**Background**

Sandwich bars and catering kitchens slice tomatoes by knife. It is slow, the slices are uneven and fingers get cut. They need a hand-worked bench tomato slicer that any cook can use without training. We make light metal kitchen equipment and expect to sell 8,000 a year.

**Goals**

- Cut a whole tomato, up to 65 mm in diameter and height, in one stroke.
- Give slices 5.5 to 7 mm thick, left together on a clean surface.
- Need no more than 150 N at the handle, and take that force without permanent set. The cook's other hand is free to steady the slicer.
- Stand a 40 N downward lean on the handle and 100 N on the steadying point.
- Keep the working hand, and a hand at the side, off the edges.
- Let the kitchen change worn blades within 20 minutes with ordinary hand tools, without handling loose blades.
- Let the moving part come off without tools for washing.

**Constraints**

- Stored size: at most 430 mm long, 200 mm wide and 230 mm high. In use it may take 550 mm of bench.
- Mass: at most 4 kg, as it is carried to the sink.
- Duty: 300 tomatoes a day, in juice and water, washed at up to 60 °C.
- It stands on a smooth, wet bench, which it must not mark. An M6 fixing at one end must take our bench stop, sold separately.
- Surfaces that touch food must suit food contact.
- Factory cost: under 45 euros.
- We have no welding shop, and fitters assemble by hand with ordinary tools.

---

**What the tomato and the bench demand**

1. **Loads.** The handle takes 150 N along the stroke. Even at the 4 kg limit the slicer weighs only 39 N, so its weight cannot hold it against that push. The steadying hand needs a proper grip, placed inside the feet.

2. **Push sideways, not down.** A press needs 65 mm for the fruit, 65 mm below the blades for the slices and 65 mm of pusher fingers above. That is 195 mm, leaving 35 mm of the height for base, backing and handle. Here the base and feet alone take 74.5 mm. A level carriage that pushes the fruit through fixed blades fits in 198 mm and leaves the slices on a board.

3. **Blades at 30° to the travel.** Square blades would press straight into the skin and crush it. At 30° the skin also slides along the edge, and the 20° bevel acts like one of about 10°. At 20° to the travel, a 65 mm fruit needs 65/sin 20° − 65/sin 30° = 60 mm more stroke. The board and base grow as much, and the slicer to about 460 mm, which breaks the 430 mm limit.

**Ten thin blades that must stay level**

4. **Blades.** Ten strips of hardened 420 stainless, 7 × 0.3 mm, stand at 6.35 mm pitch. The lowest is 6.35 mm above the board, so the bottom slice matches. Slack, a strip would bend about 80 mm under 1 N upward at mid-span. Pulled to 250 N it moves 1 × 229.5/(4 × 250) = 0.23 mm.

5. **One set, four screws.** Ten separate tensioners would mean ten settings and loose blades. Instead, each end of the set sits in a slotted aluminium block on one 3 mm rod, peened over. Two M6 screws anchor one block. Two more draw the other outward, with 3 mm of take-up against 0.15 mm of stretch.

6. **Blade holder.** An A380 die casting carries the 2,500 N total in its bridge above and through its feet into the base below. Moments about the bridge give each foot 2,500 × 42/94 = 1.1 kN. An M6 screw clamping with 6 kN at 0.15 friction holds only 0.9 kN, so 8 mm shoulder screws dowel the feet. They bear at 1,100/(8 × 4) = 34 MPa. The steadying grip is cast on top.

**A pusher that passes between the blades**

7. **Nine flat plates.** A cast comb with 1° of draft a side over 100 mm would thicken from 1.5 to 5 mm at the root, in a 6.05 mm gap. Nine equal 1.5 mm aluminium plates, on spacers and two M5 screws, keep about 2.3 mm from the blades on each side. One blanking die makes them all, which serves the cost aim.

8. **Pocket.** A 39 mm radius cradles the fruit. At the end of the stroke it stands 1.1 mm past the blades' backs, so the slices are pushed clear. The far arm's tip never leaves the blades during the stroke, so the plates must find their gaps again only after washing.

9. **Slide.** An aluminium saddle, 92 mm long, runs on an HDPE board with its lips in side grooves. Round guide rods would add bearings that trap juice. At 0.2 friction the saddle jams only if the force is more than 92/(2 × 0.2) = 230 mm off line, and the board is only 96 mm wide. Side play is 0.7 mm in total. The board grows 96 × 0.00015 × 40 = 0.58 mm across at 60 °C.

10. **Ends of the stroke.** Two TPU bumpers stop the carriage forward, with the spacers 2.9 mm short of the edges. A strip on two thumb screws stops it rearward. Without the strip the carriage slides off for washing. The stroke is 182 mm.

**Light, steady and guarded**

11. **Base.** A solid block of its outline would weigh about 3.9 kg, nearly the whole limit. A hollow A380 die casting with 3.5 mm walls stands on four rubber feet. Welded sheet is ruled out by the shop. With the rear feet inside the rear wall, the handle would overhang them by about 135 mm at full rearward travel, and a 40 N lean would tip the slicer: 40 × 0.135 = 5.4 N·m against at most 2.8 × 9.81 × 0.14 = 3.8 N·m from its weight. So a hollow heel reaches 40 mm behind the wall and carries the rear feet. Its top lies 20 mm below the thumb screws, which leaves finger room. An M6 screw in its end takes the bench stop.

12. **Handle and shields.** The handle is die-cast in A380. Its ribbed arm sees about 21 MPa at 150 N. Three bent sheets screen the near side of the entry, the far side of the exit and the pushing hand. Without the far one, a fingertip could be pressed 7 mm into a gap from that side and meet an edge. Its rear end is bent 30° to run along the holder and past the edge of the window, where a flat sheet would leave an opening of about 25 mm. They use the plates' 1.5 mm gauge, to save cost.

**Making 8,000 a year**

- Base, blade holder, handle: pressure die-cast with draft and cored bosses. Only the base's and holder's seats and the base's slots are milled.
- Saddle: sawn from one extruded section, with its running slots and front chamfer milled.
- Board: milled from 12 mm HDPE sheet, as a moulding this thick would sink.
- Plates, slide stop, shields: blanked from 5052 sheet, the shields then bent, and all of them anodised.
- Blades: blanked, hardened, then ground. A set comes from one die and one hardening lot, since 0.03 mm of scatter in length is worth 50 N.
- Tension blocks: sawn from bar, drilled, slit and tapped. Spacers are turned and rods cold headed.
- Feet and bumpers: moulded.
- Bought: stainless screws, nuts, washers and heat-set inserts.

**Putting it together**

1. Push the feet onto the base and fit the bench-stop screw.
2. Melt the inserts into the board, push in the bumpers and screw the board down from below.
3. Lay the blades in both blocks, insert the rods and peen their tails.
4. Lift the set into the holder and start its four screws.
5. Seat the holder on the base and start its shoulder screws. Tighten the anchor, tension the blades, then tighten the shoulder screws.
6. Join small shield, handle and saddle, then stack the spacers and plates.
7. Slide the carriage on from the rear. Fit the slide stop, then the large shield and the far one.

**Check against the brief**


- 65 mm tomato in one stroke: met for size. The window is 73.5 mm high, and the fruit drops in about 5 mm clear of the holder. The cut is to be tested.
- Slices 5.5 to 7 mm: met, 6.35 mm. The tallest fruit leaves a thin cap above the top blade, with no plate behind it.
- Slices left on a clean surface: met for room, with about 35 mm of board beyond the farthest slice. How far they slide after a quick push is to be tested.
- Cutting effort of 150 N: to be tested.
- Strength at 150 N: to be tested. The bridge is estimated at under 100 MPa against a yield of 160.
- 40 N on the handle: met for tipping, strength to be tested. The shield's screws pass 1.3 mm above the slide stop, and play takes 0.3 mm of it. At full rearward travel the handle overhangs the rear feet by about 95 mm, and the weight acts about 160 mm ahead of them: 40 × 0.095 = 3.8 N·m against 2.8 × 9.81 × 0.16 = 4.4 N·m. The heel that gives this costs about 80 g.
- 100 N on the steadying grip: met for tipping, as the grip lies inside the feet. Strength is to be tested.
- Hands off the edges: not met at the sides behind the holder or at the exit, the rest to be tested. On the near side the large shield ends about 25 mm from the holder and short of the window's edge, and a finger put through there meets the edges. On the far side, as the carriage comes forward, a finger reaching about 40 mm round the holder's end meets them too, and the small shield closes to about 11 mm from them. Before release the large shield must run on past the window's edge, and a further sheet must screen the far side behind the holder, both clear of the carriage; this adds cost and mass. The far shield spans the bare length of the blades as seen from that side, and round its front end a finger is still about 90 mm from them. It adds cost, about 90 g and a part to wash. The exit side is open from the front and from above, and a fingertip pressed 7 mm into a gap there meets an edge. The top is open, so that the slices are lifted out from above and not fetched past the blades; how near the fingers come to the gaps is to be tested. This hazard stays open: before release a guard that opens for the slices must keep fingers out of the gaps, and it isn't in the model yet.
- Blade change in 20 minutes: to be tested. The carriage comes off first, then six screws. The blades must be slackened on the base first and tensioned only there; off the base the holder yields locally.
- Carriage off without tools: met.
- Stored size: met, about 401 × 175 × 198 mm.
- Length in use: met, 483 mm.
- Mass: met, about 2.8 kg estimated.
- 300 tomatoes a day: to be tested.
- Washing at 60 °C: to be tested. A hotter board binds until it cools, and the slits hold juice unless rinsed.
- Food contact: to be tested.
- Wet bench: grip and marking to be tested. Without a second hand or a bench stop, the slicer slides or tips well below 150 N.
- M6 fixing: met.
- Cost: not costed. The sheet gauge shared by plates and shields, the shared plate die and the lack of any return mechanism serve it. Separate tooling for feet, rods and bumpers does not.
- No welding, hand assembly: met.

The hardest blow is estimated to squeeze the bumpers by 1 mm. With the slide's play, that briefly leaves about 2 mm between spacers and edges.

design.py (build123d, millimetres) builds the pieces and their assembly, and ends with product, the parts list, where each made piece names the folder of its shop programs. Its other words: bodies: what moves as one, the first standing still; joins: how the copies of a body hold; joints: a tree, each at 0 in the pose drawn; holds_by: the pair that keeps a setting, or hand, or load; stops: copies that meet at the end of a range; order: each copy with the way it comes from, and how far; show: about six seconds of the product at work; set: formed after fitting; yearly: how many are made in a year; spec: the ratings, loads, sizes and flows of such a product.

FILE: design.py
"""Push-through tomato slicer: a carriage of pusher plates slides through ten fixed blades."""
from functools import cache
from math import atan, cos, radians, sin, tan

from build123d import *


DRAFT, WALL, STOCK = 2, 3.5, 0.8  # die castings; the stock is milled off their seats
CLEAR = {4: 4.5, 5: 5.5, 6: 6.6}  # clearance holes
CORE = {4: 3.3, 5: 4.2, 6: 5}  # tap drills
ON_Z, DOWN = (Align.CENTER, Align.CENTER, Align.MIN), Rot(180, 0, 0)

# Blade holder: x along the blades, y the way the slices go
BLADE_ANGLE = 30
HOLDER = Location((-53, 10), BLADE_ANGLE)
HOLDER_L, HOLDER_T, WINDOW_L, CHEEK_X, CHEEK_T, FRAME_DRAFT = 301, 25, 275, 105, 5, 2.5
SEAT_Z, WINDOW_Z, BRIDGE_Z, TOP_Z = 72, 159, 166, 198
TOE_X, TOE_Z, WEB_T = 159, 81, 5.5
GRIP_L, GRIP_W, GRIP_T = 108, 48, 6
RIDGE_X, EAVES_X = GRIP_L / 2 + 2, HOLDER_L / 2 - 2
GABLE_RIM_Y, GABLE_RIM_T, GABLE_RIM_R = 10.5, 3, 1.5  # a rim down each slope's exit side runs into the bridge and bears the blades' pull
BOLTS_Z, BOLT_BOSS_D = (99, 129), 12.5
END_W, END_Z, END_WEB = 18, (77, 162), 6  # the recess in each post's end
ANCHOR_X, ANCHOR_Z = WINDOW_L / 2 - 0.5, (92, 140)  # the anchor block's seat
MOUNTS_X, MOUNT_THREAD = (-144, 144), 16.5
SHOULDER_D, SHOULDER_L, SHOULDER_HOLE, SHOULDER_DEEP = 8, 12, 8.1, 5  # ISO 7379 screws dowel the feet against the blades' pull

# Blade set
PITCH, BLADES, BLADE_Z = 6.35, 10, 92
BLADE_W, BLADE_T, BLADE_END, BEVEL = 7, 0.3, 3.5, 10
BLOCK_L, BLOCK_W, BLOCK_Z, BLOCK_H, BLOCK_THREAD = 25, 12, 88, 67.5, 13.5
SLOT_W, SLOT_DEEP, ROD_IN, ROD_D, ROD_HOLE = 0.4, 8, 4, 3, 3.2
ROD_HEAD_D, ROD_HEAD_H, ROD_TAIL_D, ROD_TAIL_H = 5, 3, 4.5, 1
TAKE_UP = 3  # the tension block stands this far off its post
RODS_X = (BLOCK_L - ROD_IN - ANCHOR_X, WINDOW_L / 2 - TAKE_UP - BLOCK_L + ROD_IN)
BLADE_SPAN = RODS_X[1] - RODS_X[0]
SLOTS_Z = [BLADE_Z - BLOCK_Z + k * PITCH for k in range(BLADES)]
BLOCK_HOLES = [Location((ROD_IN - BLOCK_L, 0, z - BLOCK_Z), (0, -90, 0)) for z in BOLTS_Z]

# Base
BASE_L, RIM_W, DECK_W, BASE_R = 298, 151, 111, 8
RIM_Z, SKIRT_Z, DECK_Z = 36, 38.5, 71
HEEL_X, HEEL_W, HEEL_Z = 189, 112, 54  # a low heel behind the rear wall carries the rear legs, clear of fingers on the thumb screws
HEEL_ROOM = [(149.5, -52.5, 3), (171.5, -52.5, 3), (171.5, -38.5, 4), (185.5, -38.5, 3), (185.5, -8, 3), (172, -8, 4),
             (172, 8, 4), (185.5, 8, 3), (185.5, 38.5, 3), (171.5, 38.5, 4), (171.5, 52.5, 3), (149.5, 52.5, 3)]
LEGS = [(-140, -67), (-140, 67), (180, -47.5), (180, 47.5)]
LEG_D, LEG_Z = 12.6, 7
LEG_BORE, LEG_BORE_DEEP = 8.5, 43
CORNERS, LEG_BOSS = [(-148, y) for y in (-75, 75)], 16  # the front legs grow from bosses in the corners
NAME_X, NAME_Y = (42, 90), -73.5  # the plain pad on the near skirt
BUTTRESS_X = (-151, -143.5)
END_RIB_Y, END_RIB_W, END_RIB_X = 29, 7.5, HEEL_X + 4
TABLE_Z = 45
TABLE_SEAT = Location((HEEL_X - (TABLE_Z - RIM_Z) * tan(radians(DRAFT)), 0, TABLE_Z), (0, 90 - DRAFT, 0))
PADS = [(x, s * y) for x, y in ((-103, 37), (8, 25), (126, 37)) for s in (-1, 1)]
SLOTTED, LOCATING = PADS[:2] + PADS[4:], PADS[2:4]
PAD_D, PAD_SEAT_Z, PAD_SLOT = 17, 66, 3
LUGS = [tuple((HOLDER * Pos(x, 0)).position)[:2] for x in MOUNTS_X]
LUG_R, LUG_NOSE, LUG_Z, LUG_TOP, LUG_SEAT_Z, LUG_PAD_D = 13, 5, 50, 69, 64, 16
KEY_SHAPE, KEY_Z = (9.5, 16, -3.5, 2.5, 2.5), 74.5  # a rib on the far lug: a holder put on backwards lands on it with its toe
GUSSET_X = (-160, -154)  # where the rim climbs to the near lug
RIBS_X, RIB_T, RIB_Z = (-75, -12, 28, 103), 4, 50
FOOT_D, FOOT_H, FOOT_WAIST, FOOT_BEAD = 20, 27, 17.4, 18.4
FOOT_BORE = LEG_D - 0.5  # stretched over the leg

# Board, its stops and the guide plate
BOARD_X, BOARD_W, BOARD_Z, BOARD_TOP = (-208, 157), 96, 74.5, 85.5
GROOVE_Z, GROOVE_W, GROOVE_DEEP = 78.5, 4.5, 5
STOP_W, STOP_T, STOP_Z = 100, 3, 80
STOP_H = BOARD_TOP - BOARD_Z  # flush with the board, so that the small shield's screws pass over it
THUMB_Y, THUMB_TURN = 36, 25
GUIDE_X, GUIDE_W, GUIDE_T, GUIDE_Z = (-105, -13), 109, 5, 75
SIDE_PLAY, LIP_PLAY, LIP_L, LEAD_IN = 0.35, 0.3, 4.5, 1
LAND_Y, RELIEF = 41, 0.4  # only the milled slots touch the board; the extruded faces stand back
GUIDE_TOP, GUIDE_UNDER = BOARD_TOP + GUIDE_T, BOARD_TOP + RELIEF
FORWARD, BACK = -12, BOARD_X[1] - GUIDE_X[1]  # the ends of the stroke
BUMPER_T, BUMPER_H, BUMPER_TIGHT, BEAD_D, BEAD_Y = 8, 11.6, 0.1, 12, 32
BUMPER_CORES = [(0, 6), (9.5, 3), (17, 3)]  # place from the bead, and diameter
BUMPER_X = GUIDE_X[0] + FORWARD - BUMPER_T / 2 - BUMPER_TIGHT
BUMPERS = [Location((BUMPER_X, s * BEAD_Y, DECK_Z), s * 90) for s in (-1, 1)]
GROOVE_END, RUN_OUT_R = BUMPER_X + 6.5, 12.5  # the grooves run out in the bumpers' keyholes, whose front walls stay whole
BOARD_ENDS = [Location((BOARD_X[1], y, STOP_Z), (0, 90, 0)) for y in (-THUMB_Y, THUMB_Y)]
INSERT_KNURL, INSERT_PILOT = 7.1, 6.4  # M5 heat-set inserts take every screw in the board
INSERT_L, INSERT_HOLE, THUMB_INSERT_L, THUMB_HOLE = 7, 8.5, 9.5, 15
INSERT_HEAD_D, INSERT_HEAD_H = 8.7, 1.3  # under the board their heads bridge the base's slots

# Pusher; outlines are corners (x, y, radius)
PLATES, PLATE_T, SPACER_D, SPACER_BORE = BLADES - 1, 1.5, 12, 5.3
STACKS = [(-43, -5.5), (-90, -33)]
SPACER_H, WASHER_T, SPRING_WASHER_T = PITCH - PLATE_T, 1, 0.5
BOTTOM_H = 3.9  # the lowest spacers bring the plates midway between the blades
PLATE_Z = GUIDE_TOP + BOTTOM_H
STACK_TOP = PLATE_Z + (PLATES - 1) * PITCH + PLATE_T
POCKET_R = 39  # cradles the tomato, and ends the stroke 1 mm past the blades' backs
PLATE_SHAPE = [(-36.5, -9.5, 6.5), (-36.5, 10, 3), (-83, 55, 5), (-145, 55, 1.2), (-145, 51, 1.2), (-33, 10.5, POCKET_R),
               (-134, -36.5, 1.2), (-134, -40, 1.2), (-89, -40, 6.5)]  # the leading arm passes the tension block, and its tip stays between the blades

# Handle
HANDLE_T, FLANGE_Z, SPINE_T, SPINE_TOP, HEAD_TOP = 19, 98, 5.5, 110, 112.5
HEAD_X, HEAD_Y, GRIP_X, WING_X, WING_Y = -18, (-40, 11), 60, 26.5, -36
HEAD_SHAPE = [(HEAD_X, HEAD_Y[1], 3), (-26.5, HEAD_Y[1], 6), (-35, 6, 4), (-35, -13, 4), (-49, -21, 5), (-49, HEAD_Y[0], 9), (HEAD_X, HEAD_Y[0], 3)]
HEAD_ROOM = [(-22, -3, 2.5), (-31, -3, 2.5), (-31, -15.5, 4), (-45, -23.5, 2.5), (-45, -36, 5), (-31.5, -36, 2.5),
             (-31.5, -27.5, 4), (-22, -27.5, 2.5)]
GRIP_SHAPE = [(GRIP_X, GUIDE_TOP - 1, 0), (103.5, GUIDE_TOP - 1, 10), (106, 134, 80), (95, 174, 70), (95, 197.5, 2.5),
              (69.5, 195.5, 2.5), (69.5, 176, 70), (82, 126, 50), (82, 113, 6), (GRIP_X, FLANGE_Z, 0)]
RECESS_SHAPE = [(99, 98.5, 3.5), (101, 133.5, 75), (90.5, 173.5, 75), (90.5, 193, 6), (74, 192, 6), (74.5, 176.5, 65),
                (86.5, 126.5, 55), (86, 98.5, 6)]
RECESS_DEEP, MARK_D, MARK_DEEP = 7.5, 7.5, 0.3
MARKS = [(77, -HANDLE_T / 2, 99.5), (82.3, RECESS_DEEP - HANDLE_T / 2, 180)]  # shallow round marks on the grip's near side
HANDLE_SCREWS, HANDLE_THREAD = [(-25.5, 3), (-25, -33.5)], 13
DRAINS, DRAIN_D = [(-26.5, -11), (-38.5, -30)], 8  # the head's hollow is rinsed through the guide plate
SMALL_SCREWS, SMALL_THREAD, BOSS_D = [(9.5, 0), (86, 0)], 8, 10
SUNK_HEAD = 2.24  # times the thread: ISO 10642
SUNK = [(at, 6, 0.1) for at in HANDLE_SCREWS] + [(at, 5, 0.6) for at in STACKS]  # thread, and how deep the head lies

# Shields: a flat at y < 0, and a flange that is bent up from the x axis
SHEET_T = 1.5  # the pusher plates' gauge
LARGE_AT, LARGE_W, LARGE_TOP, LARGE_LEAN, LARGE_R = (-22, -70, 60), 90, 170.5, 3, 7
LARGE_BEND, ROOF_SHORT, LARGE_BOSS_W, LARGE_THREAD = 90 - LARGE_LEAN, 17, 16, 10
LARGE_H = (LARGE_TOP - LARGE_AT[2]) / cos(radians(LARGE_LEAN)) - (LARGE_R + SHEET_T) * tan(radians(LARGE_BEND / 2))
LARGE = Location(LARGE_AT, (90 - LARGE_LEAN, 180, 0)) * Pos(0, LARGE_H)
LARGE_WALL = [(0, 0, 0), (0, -LARGE_H, 2), (LARGE_W, -LARGE_H, 2), (LARGE_W, 0, 0)]
LARGE_ROOF = [(0, 0, 0), (LARGE_W, 0, 0), (LARGE_W, ROOF_SHORT, 3), (0, ROOF_SHORT + LARGE_W * tan(radians(BLADE_ANGLE)), 3)]
LARGE_HOLES = [(x, 6.5 - LARGE_H) for x in (6.5, LARGE_W - 6.5)]
LARGE_SEATS = [LARGE * Pos(x, y, SHEET_T) * DOWN for x, y in LARGE_HOLES]
FAR_SIDE = Location((2 * LARGE_AT[0] - LARGE_W, 0, 0), 180)  # turns the large shield's seats over to the far side
SIDES, FAR_SEATS = (Location(), FAR_SIDE), [FAR_SIDE * seat for seat in LARGE_SEATS]
FAR_H, FAR_L, FAR_WING_L = 110, 155, 45
FAR_WALL = [(0, 0, 0), (0, -FAR_L, 5), (FAR_H, -FAR_L, 5), (FAR_H, 0, 0)]
FAR_WING = [(0, 0, 0), (FAR_H, 0, 0), (FAR_H, FAR_WING_L, 3), (0, FAR_WING_L, 3)]  # runs along the holder, past the edge of its window
FAR_HOLES = [(6.5, -33.5), (6.5, 13 - LARGE_W - 33.5)]
FAR_SHIELD = FAR_SEATS[1] * Rot(Z=-90) * Pos(-FAR_HOLES[0][0], -FAR_HOLES[0][1])
SMALL_L, SMALL_H, SMALL_R = 91, 63, 2
SMALL = Location((-5, 10.5, GUIDE_TOP - SHEET_T), BLADE_ANGLE)
SMALL_FLOOR = [(0, 0, 0), (0, -19.5, 3), (78, -65.5, 5), (SMALL_L, -5, 3), (SMALL_L, 0, 0)]
SMALL_WALL = [(0, 0, 0), (SMALL_L, 0, 0), (SMALL_L, SMALL_H, 2), (0, SMALL_H, 4)]
SMALL_HOLES = [tuple((SMALL.inverse() * Pos(*at)).position)[:2] for at in SMALL_SCREWS]


def outline(corners):
    """A face from corners (x, y, radius)."""
    with BuildSketch() as sketch:
        with BuildLine():
            FilletPolyline([c[:2] for c in corners], radius=[c[2] for c in corners], close=True)
        make_face()
    return sketch.face() if sketch.face().normal_at().Z > 0 else -sketch.face()


def oblong(x0, x1, y0, y1, r=0):
    return [(x0, y0, r), (x1, y0, r), (x1, y1, r), (x0, y1, r)]


def both_sides(corners):
    return corners + [(-x, y, r) for x, y, r in corners[::-1]]


def drafted(place, shape, depth, angle=DRAFT, edge=0):
    """Corners, or a diameter, drawn out from a place with draft, and rounded at the far end."""
    with BuildPart() as block:
        extrude(outline(shape) if isinstance(shape, list) else Face(Wire.make_circle(shape / 2)), depth)
        draft(block.faces().filter_by(lambda f: abs(f.normal_at().Z) < 0.5), Plane.XY, angle)
        if edge:
            fillet(block.faces().sort_by(Axis.Z)[-1].edges(), edge)
    return place * block.part


def seams(body, above):
    """The edges that the last feature made, but for those on the floor."""
    return body.edges(Select.NEW).filter_by(lambda e: e.center().Z > above + 0.1)


def drill_depth(size, thread):
    return thread + 1.6 * (size - CORE[size])


def tapped(size, thread):
    """A blind thread down from z = 0, and the drilled hole under it."""
    core, depth = CORE[size] / 2, drill_depth(size, thread)
    with BuildPart() as hole:
        with BuildSketch(Plane.XZ):
            Polygon((0, 0.2), (0, -depth - core * tan(radians(20))), (core, -depth), (core, -thread), (size / 2, -thread), (size / 2, 0.2), align=None)
        revolve(axis=Axis.Z)
    return hole.part


@cache
def tray(inset):
    """The base's skirt, from its rim up to the deck."""
    slope = (RIM_W - DECK_W) / 2 / (DECK_Z - SKIRT_Z)
    rows = [(RIM_Z, RIM_W + 0.2), (SKIRT_Z - inset / 4, RIM_W), (DECK_Z - inset, DECK_W + 1.5 * inset * slope)]
    with BuildPart() as body:
        for z, width in rows:
            with BuildSketch(Plane.XY.offset(z)):
                RectangleRounded(BASE_L - 2 * inset - 2 * (z - RIM_Z) * tan(radians(DRAFT)), width - 2 * inset, BASE_R - inset)
        loft(ruled=True)
        add(drafted(Pos(Z=RIM_Z), oblong(NAME_X[0] + inset, NAME_X[1] - inset, NAME_Y + inset, -45, 4.5), DECK_Z - inset - RIM_Z, 3))
        fillet(seams(body, RIM_Z).filter_by(lambda e: e.center().Z < DECK_Z - inset - 1), 2.5)
        fillet(body.faces().sort_by(Axis.Z)[-1].edges(), 2)
    return body.part


def lugs(inset, top):
    """The near lug reaches out from the front wall along the blades."""
    r, tip = LUG_R - inset, -LUG_R - LUG_NOSE + inset
    near = [(tip, -r, r - 0.5), (55, -r, 3), (55, r, 3), (tip, r, r - 0.5)]
    far = [(-r, -35, 3), (r, -35, 3), (r, r, r - 0.5), (-r, r, r - 0.5)]
    return [drafted(Location((*LUGS[0], RIM_Z), BLADE_ANGLE), near, top - RIM_Z, 1.5, 1.5),
            drafted(Pos(*LUGS[1], RIM_Z), far, top - RIM_Z, 1.5, 1.5)]


def under_rim(size=300):
    """What lies under the base's rim, which climbs to the near lug."""
    with BuildPart() as under:
        with BuildSketch(Plane.XZ):
            Polygon((-size, -size), (size, -size), (size, RIM_Z), (GUSSET_X[1], RIM_Z), (GUSSET_X[0], LUG_Z), (-size, LUG_Z), align=None)
        extrude(amount=size, both=True)
    return under.part


def base_room():
    """The hollow under the base, with its ribs and bosses."""
    def hanging(shape, z, angle):
        return drafted(Pos(Z=DECK_Z) * DOWN, [(x, -y, r) for x, y, r in shape], DECK_Z - z, angle)

    with BuildPart() as room:
        add(tray(WALL))
        add([*[hanging(oblong(x - RIB_T / 2, x + RIB_T / 2, -RIM_W / 2, RIM_W / 2), RIB_Z, DRAFT) for x in RIBS_X],
             *[hanging(oblong(x - 9.5, x + 9.5, y - 8, y + 8, 7), PAD_SEAT_Z, 5) for x, y in PADS]], mode=Mode.SUBTRACT)
        fillet(seams(room, RIB_Z), 1)
        add(lugs(WALL, LUG_SEAT_Z))
        add([hanging(oblong(x - LEG_BOSS, x + LEG_BOSS, y - LEG_BOSS, y + LEG_BOSS, 8), RIM_Z - 1, DRAFT) for x, y in CORNERS], mode=Mode.SUBTRACT)
        fillet(seams(room, RIM_Z), 0.6)
        add([*[drafted(side * Pos(*tuple(seat.position)[:2], RIM_Z), oblong(-5, 5, 6, 16, 2), DECK_Z - 1.5 - RIM_Z, DRAFT, 0.7)
               for side in SIDES for seat in LARGE_SEATS],
             *[drafted(Pos(x, y, PAD_SEAT_Z), CLEAR[5] - 0.5, 7) for x, y in PADS],
             *[drafted(Pos(x, y, LUG_SEAT_Z), SHOULDER_HOLE - 0.6, 6.5) for x, y in LUGS]])
    return room.part


def make_base(as_cast=False):
    rim, rise, stock = Pos(Z=RIM_Z), DECK_Z - RIM_Z, STOCK * as_cast
    with BuildPart() as base:
        add(tray(0))
        for side, seat in [(side, seat) for side in SIDES for seat in LARGE_SEATS]:
            x, y, z = seat.position
            face = y - (z - RIM_Z) * tan(radians(LARGE_LEAN))
            add(drafted(side * rim, oblong(x - LARGE_BOSS_W / 2, x + LARGE_BOSS_W / 2, face, -48, 3.5), rise + 1.5, LARGE_LEAN, 1))
            fillet(seams(base, RIM_Z), 0.8)
        add(drafted(rim, oblong(HEEL_X - 55, HEEL_X, -HEEL_W / 2, HEEL_W / 2, BASE_R), HEEL_Z - RIM_Z, DRAFT, 1.5))
        fillet(seams(base, RIM_Z), 1)
        for y in (-END_RIB_Y, END_RIB_Y):
            add(drafted(rim, oblong(END_RIB_X - 12, END_RIB_X, y - END_RIB_W / 2, y + END_RIB_W / 2, 3), HEEL_Z - RIM_Z - 3, 1.5, 1.5))
            fillet(seams(base, RIM_Z), 1)
        add(drafted(rim, oblong(*BUTTRESS_X, -RIM_W / 2 - 1, -40, 3), rise + 0.5, 1, 1.5))
        fillet(seams(base, RIM_Z), 1)
        for lug in lugs(0, LUG_TOP):
            add(lug)
            fillet(seams(base, RIM_Z), 1)
        add([*[drafted(Pos(x, y, LUG_TOP - 1), LUG_PAD_D, SEAT_Z + stock - LUG_TOP + 1, 5) for x, y in LUGS],
             *[drafted(Pos(x, y, DECK_Z - 1), PAD_D, BOARD_Z + stock - DECK_Z + 1, 10) for x, y in PADS]])
        fillet(seams(base, RIM_Z), 1)
        add(drafted(rim * Pos(*LUGS[1]), oblong(*KEY_SHAPE), KEY_Z - RIM_Z, 1.5, 1))
        fillet(seams(base, RIM_Z), 0.6)
        add([base_room(), drafted(rim, HEEL_ROOM, HEEL_Z - WALL - RIM_Z, DRAFT, 1), under_rim()], mode=Mode.SUBTRACT)
        add([drafted(Pos(x, y, LEG_Z), LEG_D, RIM_Z - LEG_Z, -1.2) for x, y in LEGS])
        add([drafted(Pos(x, y, LEG_Z), LEG_BORE, LEG_BORE_DEEP, 1.5) & (tray(WALL) + under_rim()) for x, y in LEGS[:2]]
            + [drafted(Pos(x, y, LEG_Z), LEG_BORE, LEG_BORE_DEEP, 1.5) for x, y in LEGS[2:]], mode=Mode.SUBTRACT)
        if not as_cast:
            with BuildSketch(Plane.XY.offset(BOARD_Z)):
                with Locations(LUGS):
                    Circle(SHOULDER_HOLE / 2)
                with Locations(LOCATING):
                    Circle(CLEAR[5] / 2)
                with Locations(SLOTTED):  # slots let the board grow when it is warm
                    SlotCenterToCenter(PAD_SLOT, CLEAR[5])
            extrude(amount=LUG_SEAT_Z - BOARD_Z - 1, mode=Mode.SUBTRACT)
            add([seat * tapped(5, LARGE_THREAD) for seat in LARGE_SEATS + FAR_SEATS] + [TABLE_SEAT * tapped(6, 12)], mode=Mode.SUBTRACT)
    return base.part


def make_foot():
    with BuildPart() as foot:
        with BuildSketch(Plane.XZ):
            add(outline([(0, 0, 0), (FOOT_D / 2 + 0.3, 0, 8.5), (FOOT_WAIST / 2, FOOT_H - 3, 1), (FOOT_BEAD / 2, FOOT_H - 2, 1),
                         (FOOT_BEAD / 2, FOOT_H, 1), (FOOT_BORE / 2 + 0.4, FOOT_H, 0.5), (FOOT_BORE / 2, LEG_Z, 0), (0, LEG_Z, 0)]))
        revolve(axis=Axis.Z)
    return foot.part


def keyhole(length, tight=0):
    """A bumper's plan: a round bead, and a bar along x."""
    with BuildSketch() as plan:
        Circle(BEAD_D / 2 + tight)
        Rectangle(length, BUMPER_T + 2 * tight, align=(Align.MIN, Align.CENTER))
    return plan.sketch

def make_board():
    lane = BOARD_W / 2 - GROOVE_DEEP + RUN_OUT_R
    with BuildPart() as board:
        extrude(Pos(Z=BOARD_Z) * outline(oblong(*BOARD_X, -BOARD_W / 2, BOARD_W / 2, 1)), BOARD_TOP - BOARD_Z)
        with BuildSketch(Plane.XY.offset(GROOVE_Z)):
            with Locations([((GROOVE_END + BOARD_X[1]) / 2, y) for y in (-lane, lane)]):
                SlotCenterToCenter(BOARD_X[1] - GROOVE_END, 2 * RUN_OUT_R)
        extrude(amount=GROOVE_W, mode=Mode.SUBTRACT)
        for place in BUMPERS:
            extrude(place * keyhole(BOARD_W / 2), GROOVE_Z + GROOVE_W - DECK_Z, mode=Mode.SUBTRACT)
        with Locations([Pos(x, y, BOARD_Z) * DOWN for x, y in PADS]):
            CounterBoreHole(INSERT_PILOT / 2, INSERT_HEAD_D / 2 + 0.05, INSERT_HEAD_H, INSERT_HOLE)
        with Locations(BOARD_ENDS):
            Hole(INSERT_PILOT / 2, THUMB_HOLE)
    return board.part


def make_bumper():
    """Pushed into the board's keyhole from below, and shut in by the base's deck."""
    with BuildPart() as bumper:
        with BuildSketch() as plan:
            add(keyhole(GUIDE_W / 2 - BEAD_Y, BUMPER_TIGHT))
            fillet(plan.vertices().filter_by(lambda v: v.X > 0), 0.8)
        extrude(amount=BUMPER_H, taper=0.5)
        add([drafted(Pos(x, 0), d, BUMPER_H - 3, 1, 0.8) for x, d in BUMPER_CORES], mode=Mode.SUBTRACT)
    return bumper.part


def make_slide_stop():
    with BuildPart() as stop:
        with BuildSketch():
            RectangleRounded(STOP_H, STOP_W, 1.5)
            with GridLocations(0, 2 * THUMB_Y, 1, 2):
                Circle(CLEAR[5] / 2, mode=Mode.SUBTRACT)
        extrude(amount=STOP_T)
    return stop.part


def holder_pocket():
    """The room for a tension block behind a post's cheek, open to the window and below."""
    shape = [(-WINDOW_L / 2, SEAT_Z - 5, 0), (4 - CHEEK_X, SEAT_Z - 5, 0), (4 - CHEEK_X, WINDOW_Z, 0), (-WINDOW_L / 2, WINDOW_Z, 2)]
    with BuildPart() as pocket:
        add(drafted(Plane.XZ, shape, HOLDER_T / 2 - CHEEK_T, FRAME_DRAFT))
        fillet(pocket.faces().sort_by(Axis.Y)[0].edges().filter_by(lambda e: e.center().Z > SEAT_Z and e.center().X < -CHEEK_X - 1), 1)
    return pocket.part


def holder_half(toe_left):
    """One side of the die's parting: the frame, with a cheek on its left post."""
    end, window, foot = HOLDER_L / 2, WINDOW_L / 2, SEAT_Z - STOCK
    plain, toed = [(end, foot, 0)], [(TOE_X, foot, 0), (TOE_X, TOE_Z, 3), (end, TOE_Z + 5, 3)]
    left, right = (toed, plain) if toe_left else (plain, toed)
    frame = [*right, (end, BRIDGE_Z, 4), (-end, BRIDGE_Z, 4), *[(-x, z, r) for x, z, r in left[::-1]],
             (-CHEEK_X, foot, 0), (-CHEEK_X, WINDOW_Z, 3), (window, WINDOW_Z, 2), (window, foot, 0)]
    with BuildPart() as half:
        add(drafted(Plane.XZ, frame, HOLDER_T / 2, FRAME_DRAFT))
        fillet(half.faces().sort_by(Axis.Y)[0].edges().filter_by(lambda e: e.center().Z > SEAT_Z + 1), 2)
        add(holder_pocket(), mode=Mode.SUBTRACT)
    return half.part

def rimmed_web():
    """The web's exit side: a three-cornered recess over the bridge leaves the two rims."""
    slope = atan((TOP_Z - BRIDGE_Z + 1) / (EAVES_X - RIDGE_X))
    foot, sill = EAVES_X - GABLE_RIM_T / sin(slope), BRIDGE_Z - GABLE_RIM_Y * tan(radians(FRAME_DRAFT))
    recess = [(x, z, GABLE_RIM_R) for x, z in ((-foot, sill), (foot, sill), (0, sill + foot * tan(slope)))]
    with BuildPart() as web:
        with Locations((0, 0, WINDOW_Z)):
            Box(HOLDER_L, GABLE_RIM_Y, 60, align=(Align.CENTER, Align.MAX, Align.MIN))
        add(drafted(Plane.XZ.offset(GABLE_RIM_Y) * Rot(Y=180), recess, GABLE_RIM_Y - WEB_T / 2, FRAME_DRAFT, 1.1), mode=Mode.SUBTRACT)
        fillet(web.faces().sort_by(Axis.Y)[0].inner_wires()[0].edges(), 1)
    return web.part


def holder_crest(rimmed):
    """One side of the gabled web over the bridge and of the grip on top of it, with or without the rim."""
    end, top, blend = HOLDER_L / 2, GRIP_L / 2, 1 if rimmed else 2
    gable = both_sides([(EAVES_X, BRIDGE_Z - 1, 0), (RIDGE_X, TOP_Z, 10)])
    with BuildPart() as crest:
        add(drafted(Plane.XZ, oblong(-top, top, TOP_Z - GRIP_T, TOP_Z + 9), GRIP_W / 2, 1.5))
        fillet(crest.faces().sort_by(Axis.Y)[0].edges().filter_by(lambda e: e.length < GRIP_W), 10)
        fillet(crest.faces().sort_by(Axis.Z)[0].edges().filter_by(lambda e: e.center().Y < -1), 2)
        if rimmed:
            add(rimmed_web())
            fillet(seams(crest, BRIDGE_Z).filter_by(lambda e: e.center().Y < -1 and e.center().Z < TOP_Z + 6), blend)
        else:
            with Locations((0, 0, WINDOW_Z)):
                Box(HOLDER_L, WEB_T / 2, 55, align=(Align.CENTER, Align.MAX, Align.MIN))
            fillet(crest.edges(Select.NEW).filter_by(lambda e: e.center().Y < -1), blend)
            add(drafted(Plane.XZ, oblong(-end, end, WINDOW_Z + 1, BRIDGE_Z), WEB_T + 2, FRAME_DRAFT))
            fillet(crest.edges().sort_by_distance((0, -WEB_T / 2, BRIDGE_Z))[0], blend)
        add(drafted(Plane.XZ, gable, GRIP_W / 2 + 1), mode=Mode.INTERSECT)
        fillet(seams(crest, BRIDGE_Z - 0.5).filter_by(lambda e: e.center().Y < -1), 0.75 * blend)
    return crest.part


def post_recess(reach):
    """Cores out the right post from its end."""
    wider = reach * tan(radians(DRAFT))
    shape = oblong(-END_W / 2 - wider, END_W / 2 + wider, END_Z[0] - wider, END_Z[1] + wider, 2.5 + wider)
    return drafted(Plane.YZ.offset(WINDOW_L / 2 + END_WEB + reach) * Rot(Y=180), shape, reach, DRAFT, 1)


def make_holder(as_cast=False):
    floor, deep = Plane.XZ.offset(HOLDER_T / 2 - CHEEK_T), (HOLDER_L - WINDOW_L) / 2 - END_WEB
    ends = [Rot(Z=turn) * Plane.YZ.offset(HOLDER_L / 2 - deep).location for turn in (0, 180)]
    with BuildPart() as holder:
        add([holder_half(True), Rot(Z=180) * holder_half(False), holder_crest(False), Rot(Z=180) * holder_crest(True)])
        add([Rot(Z=turn) * post_recess(20) for turn in (0, 180)], mode=Mode.SUBTRACT)
        add([drafted(end * Pos(0, z, -1), BOLT_BOSS_D, deep + 1 + STOCK * as_cast, 3) for end in ends for z in BOLTS_Z])
        fillet(seams(holder, SEAT_Z), 0.8)
        add([drafted(end * Pos(Z=-1), oblong(-5, 5, SEAT_Z + 1, BOLTS_Z[0], 3), deep, 3, 1) for end in ends])
        fillet(seams(holder, SEAT_Z), 0.6)
        add([drafted(end * Pos(0, z, deep + STOCK) * DOWN, CLEAR[6] - 0.4, deep + END_WEB - 1) for end in ends for z in BOLTS_Z]
            + [drafted(Pos(x, 0, SEAT_Z - STOCK), CORE[6] - 0.4, MOUNT_THREAD - 1, 1.5) for x in MOUNTS_X], mode=Mode.SUBTRACT)
        add(drafted(floor * Rot(Y=180), oblong(ANCHOR_X - STOCK, ANCHOR_X + 2, *ANCHOR_Z, 1), HOLDER_T - 2 * CHEEK_T, 1.5))
        fillet(seams(holder, SEAT_Z), 0.6)
        if not as_cast:
            split(bisect_by=Plane.XY.offset(SEAT_Z))
            with BuildSketch(floor):
                with Locations((2 - ANCHOR_X, sum(ANCHOR_Z) / 2)):
                    Rectangle(4, ANCHOR_Z[1] - ANCHOR_Z[0] + 16)
            extrude(amount=-HOLDER_T, mode=Mode.SUBTRACT)
            with Locations([Location((0, 0, z), (0, 90, 0)) for z in BOLTS_Z]):
                Cylinder(CLEAR[6] / 2, 2 * HOLDER_L, mode=Mode.SUBTRACT)
            with Locations([Pos(x, 0, SEAT_Z) * DOWN for x in MOUNTS_X]):
                add(tapped(6, MOUNT_THREAD), mode=Mode.SUBTRACT)
                Hole(SHOULDER_HOLE / 2, SHOULDER_DEEP)
    return holder.part


def make_block():
    """Flat bar, with the rod's passage on its z axis and its slotted nose toward +x."""
    with BuildPart() as block:
        with Locations((ROD_IN - BLOCK_L / 2, 0)):
            Box(BLOCK_L, BLOCK_W, BLOCK_H, align=ON_Z)
        Hole(ROD_HOLE / 2)
        with Locations([(ROD_IN, 0, z) for z in SLOTS_Z]):
            Box(2 * SLOT_DEEP, BLOCK_W, SLOT_W, mode=Mode.SUBTRACT)
        with Locations(BLOCK_HOLES):
            add(tapped(6, BLOCK_THREAD), mode=Mode.SUBTRACT)
    return block.part


def make_rod():
    """Its tail is peened over under the block, so that the blade set is handled and changed as one piece."""
    r, head, tail, end = ROD_D / 2, ROD_HEAD_D / 2, ROD_TAIL_D / 2, -BLOCK_H - ROD_TAIL_H
    with BuildPart() as rod:
        with BuildSketch(Plane.XZ):
            add(outline([(0, end, 0), (tail, end, 0.8), (tail, -BLOCK_H, 0), (r, -BLOCK_H, 0), (r, 0, 0),
                         (head, 0, 0), (head, ROD_HEAD_H, 0.8), (0, ROD_HEAD_H, 0)]))
        revolve(axis=Axis.Z)
    return rod.part


def make_blade():
    """Its edge, bevelled from both sides, is toward -y. The ten of a set come from one die and one hardening lot, so that they stretch alike."""
    edge, half = -BLADE_W / 2, BLADE_T / 2
    heel = edge + half / tan(radians(BEVEL))
    with BuildPart() as blade:
        with BuildSketch(Plane.YZ):
            Polygon((edge, 0), (heel, -half), (-edge, -half), (-edge, half), (heel, half), align=None)
        extrude(amount=BLADE_SPAN / 2 + BLADE_END, both=True)
        with GridLocations(BLADE_SPAN, 0, 2, 1):
            Hole(ROD_HOLE / 2)
    return blade.part


def guide_section(stock=0):
    """Corners (y, z, radius) of the saddle, whose lips run in the grooves; the stock is milled out of the slots over them."""
    out, inner = GUIDE_W / 2, BOARD_W / 2 + SIDE_PLAY
    land, slot, corner = BOARD_TOP - stock, inner - 1.5 * stock, stock
    low, high = GROOVE_Z + LIP_PLAY + RELIEF, GROOVE_Z + GROOVE_W - LIP_PLAY + stock
    return both_sides([(LAND_Y, GUIDE_UNDER, 0), (LAND_Y + 2 * (RELIEF + stock), land, 0), (slot, land, corner), (slot, high, corner),
                       (inner - LIP_L, high, 1), (inner - LIP_L, low, 1), (inner + RELIEF, low, 0.4),
                       (inner + RELIEF, GUIDE_Z, 1.5), (out, GUIDE_Z, 1.5), (out, GUIDE_TOP, 3)])


def guide_mouth(wider):
    """Corners of the opening that takes the board, made wider all round."""
    inner, low, high = BOARD_W / 2 + SIDE_PLAY + wider, GROOVE_Z + LIP_PLAY + wider, GROOVE_Z + GROOVE_W - LIP_PLAY - wider
    side = [(inner, GUIDE_Z - 3), (inner, low), (inner - LIP_L, low), (inner - LIP_L, high), (inner, high), (inner, BOARD_TOP + wider)]
    return both_sides([(y, z, 0) for y, z in side])


def make_guide():
    with BuildPart() as guide:
        with BuildSketch(Plane.YZ.offset(GUIDE_X[0])):
            add(outline(guide_section()))
        extrude(amount=GUIDE_X[1] - GUIDE_X[0])
        for deep in (0, LEAD_IN):  # a chamfer leads the front end onto the board
            with BuildSketch(Plane.YZ.offset(GUIDE_X[0] + deep)):
                add(outline(guide_mouth(LEAD_IN - deep)))
        loft(ruled=True, mode=Mode.SUBTRACT)
        for at, size, sunk in SUNK:
            with Locations(Pos(*at, GUIDE_UNDER) * DOWN):
                CounterSinkHole(CLEAR[size] / 2, SUNK_HEAD * size / 2 + sunk, counter_sink_angle=90)
        with Locations(DRAINS):
            Hole(DRAIN_D / 2, 2 * GUIDE_TOP)
    return guide.part


def make_plate():
    with BuildPart() as plate:
        extrude(outline(PLATE_SHAPE), PLATE_T)
        with Locations(STACKS):
            Hole(SPACER_BORE / 2)
    return plate.part


def make_spacer(height=SPACER_H):
    with BuildPart() as spacer:
        Cylinder(SPACER_D / 2, height, align=ON_Z)
        Hole(SPACER_BORE / 2)
    return spacer.part


def make_bottom_spacer():
    return make_spacer(BOTTOM_H)


def make_handle(as_cast=False):
    floor, half = Pos(Z=GUIDE_TOP), HANDLE_T / 2
    side = half - 0.1  # the arm stands a little inside the grip's sides
    flange = [(HEAD_X - 3, side, 0), (HEAD_X - 3, WING_Y, 0), (WING_X, -side, 5), (GRIP_X + 8, -side, 0), (GRIP_X + 8, side, 0)]
    with BuildPart() as handle:
        add(drafted(floor, oblong(HEAD_X - 3, 84, -SPINE_T / 2, SPINE_T / 2), SPINE_TOP - GUIDE_TOP, DRAFT, 1.5))
        add(drafted(floor * Pos(*SMALL_SCREWS[0]), BOSS_D, SPINE_TOP - GUIDE_TOP + 0.3, DRAFT, 1))
        add(drafted(floor, flange, FLANGE_Z - GUIDE_TOP, 1.5, 1))
        fillet(seams(handle, GUIDE_TOP), 1)
        add(drafted(floor, HEAD_SHAPE, HEAD_TOP - GUIDE_TOP, 1.5, 1.5))
        fillet(seams(handle, GUIDE_TOP), 0.8)
        with BuildPart():  # the grip, with a recess in each side
            add(drafted(Plane.XZ, GRIP_SHAPE, half, 1.5))
            fillet(faces().sort_by(Axis.Y)[0].edges().filter_by(lambda e: e.center().X > GRIP_X + 1), 0.8)
            split(bisect_by=Plane.XY.offset(GUIDE_TOP))
            mirror(about=Plane.XZ)
        recess = drafted(Plane.XZ.offset(-half), RECESS_SHAPE, RECESS_DEEP, 4, 1.5)
        add([recess, recess.mirror(Plane.XZ)], mode=Mode.SUBTRACT)
        with Locations([Location(at, (90, 0, 0)) for at in MARKS]):
            Cylinder(MARK_D / 2, 2 * MARK_DEEP, mode=Mode.SUBTRACT)
        with BuildPart(mode=Mode.SUBTRACT) as heel:  # cored from below
            add(drafted(floor, oblong(GRIP_X + 4, 81, 4 - half, half - 4, 3), 17, 3))
            split(bisect_by=Plane((GRIP_X, 0, FLANGE_Z - 4.5), z_dir=(2, 0, -3)))
            fillet(heel.edges().filter_by(lambda e: e.bounding_box().min.Z > GUIDE_TOP + 1), 1)
        add([drafted(floor, HEAD_ROOM, HEAD_TOP - GUIDE_TOP - 4, 2.5, 1.5),
             *[drafted(floor * Pos(*at), CORE[6] - 0.3, HANDLE_THREAD + 4, 1.5) for at in HANDLE_SCREWS],
             *[drafted(floor * Pos(*at), CORE[4] - 0.3, SMALL_THREAD + 0.5, 1.5) for at in SMALL_SCREWS]], mode=Mode.SUBTRACT)
        if not as_cast:
            with Locations([floor * Pos(*at) * DOWN for at in HANDLE_SCREWS]):
                add(tapped(6, HANDLE_THREAD), mode=Mode.SUBTRACT)
            with Locations([floor * Pos(*at) * DOWN for at in SMALL_SCREWS]):
                add(tapped(4, SMALL_THREAD), mode=Mode.SUBTRACT)
    return handle.part


def bent_sheet(flat, holes, d, radius, angle, flange):
    axis = Axis((0, 0, radius + SHEET_T), (1, 0, 0))
    with BuildPart() as sheet:
        extrude(outline(flat), SHEET_T)
        with Locations(holes):
            Hole(d / 2)
        revolve(Plane.XZ * outline(oblong(0, flange[1][0], 0, SHEET_T)), axis, angle)
        extrude(outline(flange).rotate(axis, angle), SHEET_T)
    return sheet.part


def make_large_shield():
    return bent_sheet(LARGE_WALL, LARGE_HOLES, CLEAR[5], LARGE_R, LARGE_BEND, LARGE_ROOF)


def make_small_shield():
    return bent_sheet(SMALL_FLOOR, SMALL_HOLES, CLEAR[4], SMALL_R, 90, SMALL_WALL)


def make_far_shield():
    return bent_sheet(FAR_WALL, FAR_HOLES, CLEAR[5], SMALL_R, BLADE_ANGLE, FAR_WING)


def make_screw(d, length, head_d, head_h, crown):
    with BuildPart() as screw:
        Cylinder(head_d / 2, head_h, align=ON_Z)
        fillet(screw.edges().sort_by(Axis.Z)[-1], crown)
        with Locations((0, 0, head_h)):
            for turn in (0, 90):
                Box(0.55 * head_d, 0.2 * d, head_h, rotation=(0, 0, turn), mode=Mode.SUBTRACT)
        Cylinder(d / 2, length, rotation=(180, 0, 0), align=ON_Z)
    return screw.part


def make_sunk_screw(d, length):
    with BuildPart() as screw:
        Cone(SUNK_HEAD * d / 2, d / 2, (SUNK_HEAD - 1) * d / 2, rotation=(180, 0, 0), align=ON_Z)
        Cylinder(d / 2, length, rotation=(180, 0, 0), align=ON_Z)
        with BuildSketch():
            RegularPolygon((d - 2) / 2, 6, major_radius=False)
        extrude(amount=-2, mode=Mode.SUBTRACT)
    return screw.part


def make_shoulder_screw():
    with BuildPart() as screw:
        Cylinder(6.5, 5.5, align=ON_Z)
        Cylinder(SHOULDER_D / 2 - 0.015, SHOULDER_L, rotation=(180, 0, 0), align=ON_Z)  # f9
        Cylinder(3, SHOULDER_L + 11, rotation=(180, 0, 0), align=ON_Z)
        with BuildSketch(Plane.XY.offset(5.5)):
            RegularPolygon(2, 6, major_radius=False)
        extrude(amount=-3.3, mode=Mode.SUBTRACT)
    return screw.part


def hexagon(flats, height):
    with BuildPart() as head:
        with BuildSketch():
            RegularPolygon(flats / 2, 6, major_radius=False)
        extrude(amount=height)
        with BuildPart(mode=Mode.INTERSECT) as turned:
            Cylinder(0.58 * flats, height, align=ON_Z)
            chamfer(turned.edges().filter_by(GeomType.CIRCLE), 0.07 * flats)
    return head.part


def make_bolt():
    with BuildPart() as bolt:
        add(hexagon(10, 4))
        Cylinder(3, 25, rotation=(180, 0, 0), align=ON_Z)
    return bolt.part


def make_acorn_nut():
    with BuildPart() as nut:
        Cylinder(3.8, 10, align=ON_Z)
        fillet(nut.edges().sort_by(Axis.Z)[-1], 3.6)
        add(hexagon(8, 4))
        Cylinder(2.5, 6, align=ON_Z, mode=Mode.SUBTRACT)
    return nut.part


def make_washer(thickness):
    with BuildPart() as washer:
        Cylinder(5, thickness, align=ON_Z)
        Hole(2.65)
    return washer.part


def make_insert(length, headed):
    with BuildPart() as insert:
        Cylinder(INSERT_PILOT / 2 + 0.04, length, rotation=(180, 0, 0), align=ON_Z)
        if headed:
            Cylinder(INSERT_HEAD_D / 2, INSERT_HEAD_H, rotation=(180, 0, 0), align=ON_Z)
        Hole(2.5)
    return insert.part


def make_thumb_screw():
    with BuildPart() as screw:
        with BuildSketch(Plane.XZ):
            add(outline([(0, -16, 0), (2.5, -16, 0), (2.5, 0, 0), (5.5, 0, 0), (5.5, 2, 0.8), (2.5, 2, 1), (2.5, 5, 0), (1, 7, 0), (0, 7, 0)]))
        revolve(axis=Axis.Z)
        with BuildSketch(Plane.XZ):
            with Locations((0, 11)):
                Ellipse(6, 6.5)
        extrude(amount=1.2, both=True)
        with Locations([(0, 0, z) for z in (8.5, 10.5, 12.5)]):  # ribs for the thumb
            Box(10.5, 2.8, 0.6)
    return screw.part


if __name__ == "__main__":
    foot, bumper, block, rod, blade = make_foot(), make_bumper(), make_block(), make_rod(), make_blade()
    plate, spacer, bolt, washer, spring_washer = make_plate(), make_spacer(), make_bolt(), make_washer(WASHER_T), make_washer(SPRING_WASHER_T)
    thumb_screw, bottom_spacer, acorn_nut = make_thumb_screw(), make_bottom_spacer(), make_acorn_nut()

    holder_screw, board_screw, shield_screw = make_shoulder_screw(), make_screw(5, 16, 9.5, 3.7, 2.2), make_screw(5, 10, 9.5, 3.7, 2.2)
    insert, thumb_insert, button_screw = make_insert(INSERT_L, True), make_insert(THUMB_INSERT_L, False), make_screw(4, 8, 7.6, 2.2, 1.9)
    handle_screw, stack_screw = make_sunk_screw(6, 16), make_sunk_screw(5, 65)

    assembly = Compound(children=[
        Location() * make_base(),  # Base-1
        *[Pos(x, y) * foot for x, y in LEGS],  # Foot
        TABLE_SEAT * make_screw(6, 10, 12, 4.6, 2.7),  # Table stop screw-1
        Location() * make_board(),  # Board-1
        *[Pos(x, y, BOARD_Z) * DOWN * insert for x, y in PADS],  # Board insert
        *[Pos(x, y, PAD_SEAT_Z) * DOWN * washer for x, y in PADS],  # Board washer
        *[Pos(x, y, PAD_SEAT_Z - WASHER_T) * DOWN * board_screw for x, y in PADS],  # Board screw
        *[place * bumper for place in BUMPERS],  # Bumper
        *[end * thumb_insert for end in BOARD_ENDS],  # Thumb screw insert
        Location((BOARD_X[1], 0, STOP_Z), (0, 90, 0)) * make_slide_stop(),  # Slide stop-1
        *[end * Location((0, 0, STOP_T), THUMB_TURN) * thumb_screw for end in BOARD_ENDS],  # Thumb screw
        HOLDER * make_holder(),  # Blade holder-1
        *[Pos(x, y, LUG_SEAT_Z) * DOWN * holder_screw for x, y in LUGS],  # Holder screw
        *[HOLDER * Location((x, 0, BLOCK_Z), turn) * block for x, turn in zip(RODS_X, (0, 180))],  # Tension block
        *[HOLDER * Pos(x, 0, BLOCK_Z + BLOCK_H) * rod for x in RODS_X],  # Tension rod
        *[HOLDER * Pos(sum(RODS_X) / 2, 0, BLADE_Z + k * PITCH) * blade for k in range(BLADES)],  # Blade
        *[HOLDER * Location((-HOLDER_L / 2, 0, z), (0, -90, 90)) * bolt for z in BOLTS_Z],  # Anchor screw
        *[HOLDER * Location((HOLDER_L / 2, 0, z), (0, 90, 0)) * bolt for z in BOLTS_Z],  # Tension screw
        LARGE * make_large_shield(),  # Large shield-1
        *[seat * Pos(Z=SHEET_T) * shield_screw for seat in LARGE_SEATS],  # Large shield screw
        FAR_SHIELD * make_far_shield(),  # Far shield-1
        *[seat * Pos(Z=SHEET_T) * shield_screw for seat in FAR_SEATS],  # Far shield screw
        Location() * make_guide(),  # Guide plate-1
        Location() * make_handle(),  # Handle-1
        *[Pos(*at, GUIDE_UNDER + sunk) * DOWN * handle_screw for at, _, sunk in SUNK[:2]],  # Handle screw
        SMALL * make_small_shield(),  # Small shield-1
        *[Pos(*at, GUIDE_TOP - SHEET_T) * DOWN * button_screw for at in SMALL_SCREWS],  # Small shield screw
        *[Pos(*at, GUIDE_UNDER + sunk) * DOWN * stack_screw for at, _, sunk in SUNK[2:]],  # Stack screw
        *[Pos(*at, GUIDE_TOP) * bottom_spacer for at in STACKS],  # Bottom spacer
        *[Pos(*at, STACK_TOP) * spring_washer for at in STACKS],  # Stack washer
        *[Pos(0, 0, PLATE_Z + k * PITCH) * plate for k in range(PLATES)],  # Pusher plate
        *[Pos(*at, PLATE_Z + PLATE_T + k * PITCH) * spacer for k in range(PLATES - 1) for at in STACKS],  # Spacer
        *[Pos(*at, STACK_TOP + SPRING_WASHER_T) * acorn_nut for at in STACKS],  # Acorn nut
    ])


def copies(name, count):
    return [f"{name}-{k + 1}" for k in range(count)]


def put(names, way, travel):
    return {"put": names, "from": list(way), "travel": travel}


def made(folder, material, finish):
    return {"folder": folder, "material": material, "finish": finish}


def stainless(name):
    return {"bought": name, "material": "stainless steel 304", "finish": "stainless steel"}


def thread(male, d, pitch, start, end):
    return {"male": male, "d": d, "pitch": pitch, "from": [0, 0, -start], "to": [0, 0, -end]}


def heat_set(kind, length):
    name = f"{kind} heat-set insert M5 x {length}, knurled {INSERT_KNURL}, for a {INSERT_PILOT} hole"
    return {**stainless(name), "grams": 1.2, "threads": [thread(False, 5, 0.8, 0, length)]}


UP, BELOW, REAR, NEAR, FAR = (0, 0, 1), (0, 0, -1), (1, 0, 0), (0, -1, 0), (0, 1, 0)
ALONG = Vector(cos(radians(BLADE_ANGLE)), sin(radians(BLADE_ANGLE)))
STACK_STEPS = [put(["Pusher plate-1"], UP, 70)]
for k in range(1, PLATES):
    STACK_STEPS += [put([f"Spacer-{2 * k - 1}", f"Spacer-{2 * k}"], UP, 70), put([f"Pusher plate-{k + 1}"], UP, 70)]

product = {
    "name": "Tomato slicer",
    "yearly": 8000,
    "pieces": {
        "Base": made("base", "aluminium A380", "aluminium"),
        "Blade holder": made("blade_holder", "aluminium A380", "aluminium"),
        "Handle": made("handle", "aluminium A380", "aluminium"),
        "Board": made("board", "HDPE", "white plastic"),
        "Foot": made("foot", "rubber NBR", "black rubber"),
        "Bumper": made("bumper", "TPU", "grey plastic"),  # 55 Shore D
        "Slide stop": made("slide_stop", "aluminium 5052-H32", "aluminium"),
        "Guide plate": made("guide_plate", "aluminium 6063-T6", "aluminium"),
        "Tension block": made("tension_block", "aluminium 6063-T6", "aluminium"),
        "Tension rod": {**made("tension_rod", "stainless steel 304", "stainless steel"), "set": True},
        "Blade": made("blade", "stainless steel 420", "stainless steel"),
        "Pusher plate": made("pusher_plate", "aluminium 5052-H32", "aluminium"),
        "Spacer": made("spacer", "aluminium 6061-T6", "aluminium"),
        "Bottom spacer": made("bottom_spacer", "aluminium 6061-T6", "aluminium"),
        "Large shield": made("large_shield", "aluminium 5052-H32", "aluminium"),
        "Small shield": made("small_shield", "aluminium 5052-H32", "aluminium"),
        "Far shield": made("far_shield", "aluminium 5052-H32", "aluminium"),
        "Table stop screw": stainless("ISO7045 M6x10"),  # takes a table stop, which is not fitted
        "Holder screw": {**stainless("ISO7379 shoulder screw 8x12, M6"), "grams": 12, "threads": [thread(True, 6, 1, SHOULDER_L, SHOULDER_L + 11)]},
        "Board screw": stainless("ISO7045 M5x16"),
        "Board insert": heat_set("headed", INSERT_L),
        "Thumb screw insert": heat_set("straight", THUMB_INSERT_L),
        "Board washer": stainless("ISO7089 M5"),
        "Anchor screw": stainless("ISO4017 M6x25"),
        "Tension screw": stainless("ISO4017 M6x25"),
        "Large shield screw": stainless("ISO7045 M5x10"),
        "Far shield screw": stainless("ISO7045 M5x10"),
        "Small shield screw": stainless("ISO7380 M4x8"),
        "Handle screw": stainless("ISO10642 M6x16"),
        "Stack screw": stainless("ISO10642 M5x65"),
        "Stack washer": stainless("DIN137 M5"),
        "Acorn nut": stainless("DIN1587 M5"),
        "Thumb screw": {**stainless("spade-head thumb screw with shoulder M5x16"), "grams": 8, "threads": [thread(True, 5, 0.8, 0, 16)]},
    },
    "bodies": {
        "frame": ["Base-1"],
        "carriage": ["Guide plate-1", "Handle-1", "Small shield-1", *copies("Pusher plate", PLATES), *copies("Spacer", 2 * PLATES - 2),
                     *[c for name in ("Handle screw", "Small shield screw", "Stack screw", "Bottom spacer", "Stack washer", "Acorn nut")
                       for c in copies(name, 2)]],
    },
    "joins": [[c, "Base-1", "press"] for c in copies("Foot", 4)]
             + [[c, "Board-1", "press"] for c in copies("Board insert", len(PADS)) + copies("Thumb screw insert", 2) + copies("Bumper", 2)]
             + [[rod, block, "stake"] for rod, block in zip(copies("Tension rod", 2), copies("Tension block", 2))],
    # The carriage also slides off the rear once the slide stop is unscrewed
    # The tension screws stretch the blades by 0.15 mm, to 250 N each; this setting has no joint
    "joints": [{"name": "stroke", "type": "slide", "on": "frame", "moves": "carriage", "at": [sum(GUIDE_X) / 2, 0, GROOVE_Z + GROOVE_W / 2],
                "axis": [1, 0, 0], "range": [FORWARD, BACK], "holds_by": "hand"}],
    "stops": [{"joint": "stroke", "at": FORWARD, "between": ["Guide plate-1", "Bumper-1"]},
              {"joint": "stroke", "at": BACK, "between": ["Guide plate-1", "Slide stop-1"]}],
    "order": [
        put(["Base-1"], UP, 0),
        put(copies("Foot", 4), BELOW, 30),
        put(["Table stop screw-1"], TABLE_SEAT.z_axis.direction, 30),
        {"group": "board", "steps": [
            put(["Board-1"], UP, 0),
            put(copies("Board insert", len(PADS)), BELOW, 15),
            put(copies("Thumb screw insert", 2), REAR, 15),
            put(copies("Bumper", 2), BELOW, 15)]},
        put(["@board"], UP, 30),
        put(copies("Board washer", len(PADS)), BELOW, 70),
        put(copies("Board screw", len(PADS)), BELOW, 90),
        {"group": "blade unit", "steps": [
            put(["Blade holder-1"], UP, 0),
            {"group": "blade set", "steps": [
                put(copies("Tension block", 2), UP, 0),
                put(copies("Blade", BLADES), ALONG.cross(Vector(BELOW)), 20),
                put(copies("Tension rod", 2), UP, 75)]},
            put(["@blade set"], BELOW, 100),
            put(copies("Anchor screw", 2), -ALONG, 35),
            put(copies("Tension screw", 2), ALONG, 35)]},  # only started here, and drawn up once the holder is on the base
        put(["@blade unit"], UP, 40),
        put(copies("Holder screw", 2), BELOW, 90),  # tightened last, when the blades have drawn the feet against the shoulders
        {"group": "carriage", "steps": [  # its screws and nuts go in with removable food-grade thread lock
            put(["Handle-1"], UP, 0),
            put(["Small shield-1"], BELOW, 75),
            put(copies("Small shield screw", 2), BELOW, 20),
            put(["Guide plate-1"], BELOW, 20),
            put(copies("Handle screw", 2), BELOW, 35),
            put(copies("Stack screw", 2), BELOW, 85),
            put(copies("Bottom spacer", 2), UP, 70),
            *STACK_STEPS,
            put(copies("Stack washer", 2), UP, 20),
            put(copies("Acorn nut", 2), UP, 20)]},
        put(["@carriage"], REAR, 320),
        put(["Slide stop-1"], REAR, 20),
        put(copies("Thumb screw", 2), REAR, 25),
        put(["Large shield-1"], NEAR, 120),
        put(copies("Large shield screw", 2), LARGE_SEATS[0].z_axis.direction, 20),
        put(["Far shield-1"], FAR, 120),
        put(copies("Far shield screw", 2), FAR_SEATS[0].z_axis.direction, 20),
    ],
    "show": [{"move": {"stroke": BACK}, "seconds": 1.6}, {"move": {"stroke": FORWARD}, "seconds": 1.2},
             {"move": {"stroke": BACK}, "seconds": 1.6}, {"move": {"stroke": FORWARD}, "seconds": 1.2}],
    "spec": {"size": [403, 191, 199], "grams": 3200, "use": "kitchen bench, wet, food",
             "work": [{"drive": "stroke", "by": "arm", "out": "stroke", "travel": BACK - FORWARD, "newtons": 150}],
             "loads": [{"on": "Handle-1", "newtons": 150, "way": [-1, 0, 0], "at": [100, 0, 150]}]},
}
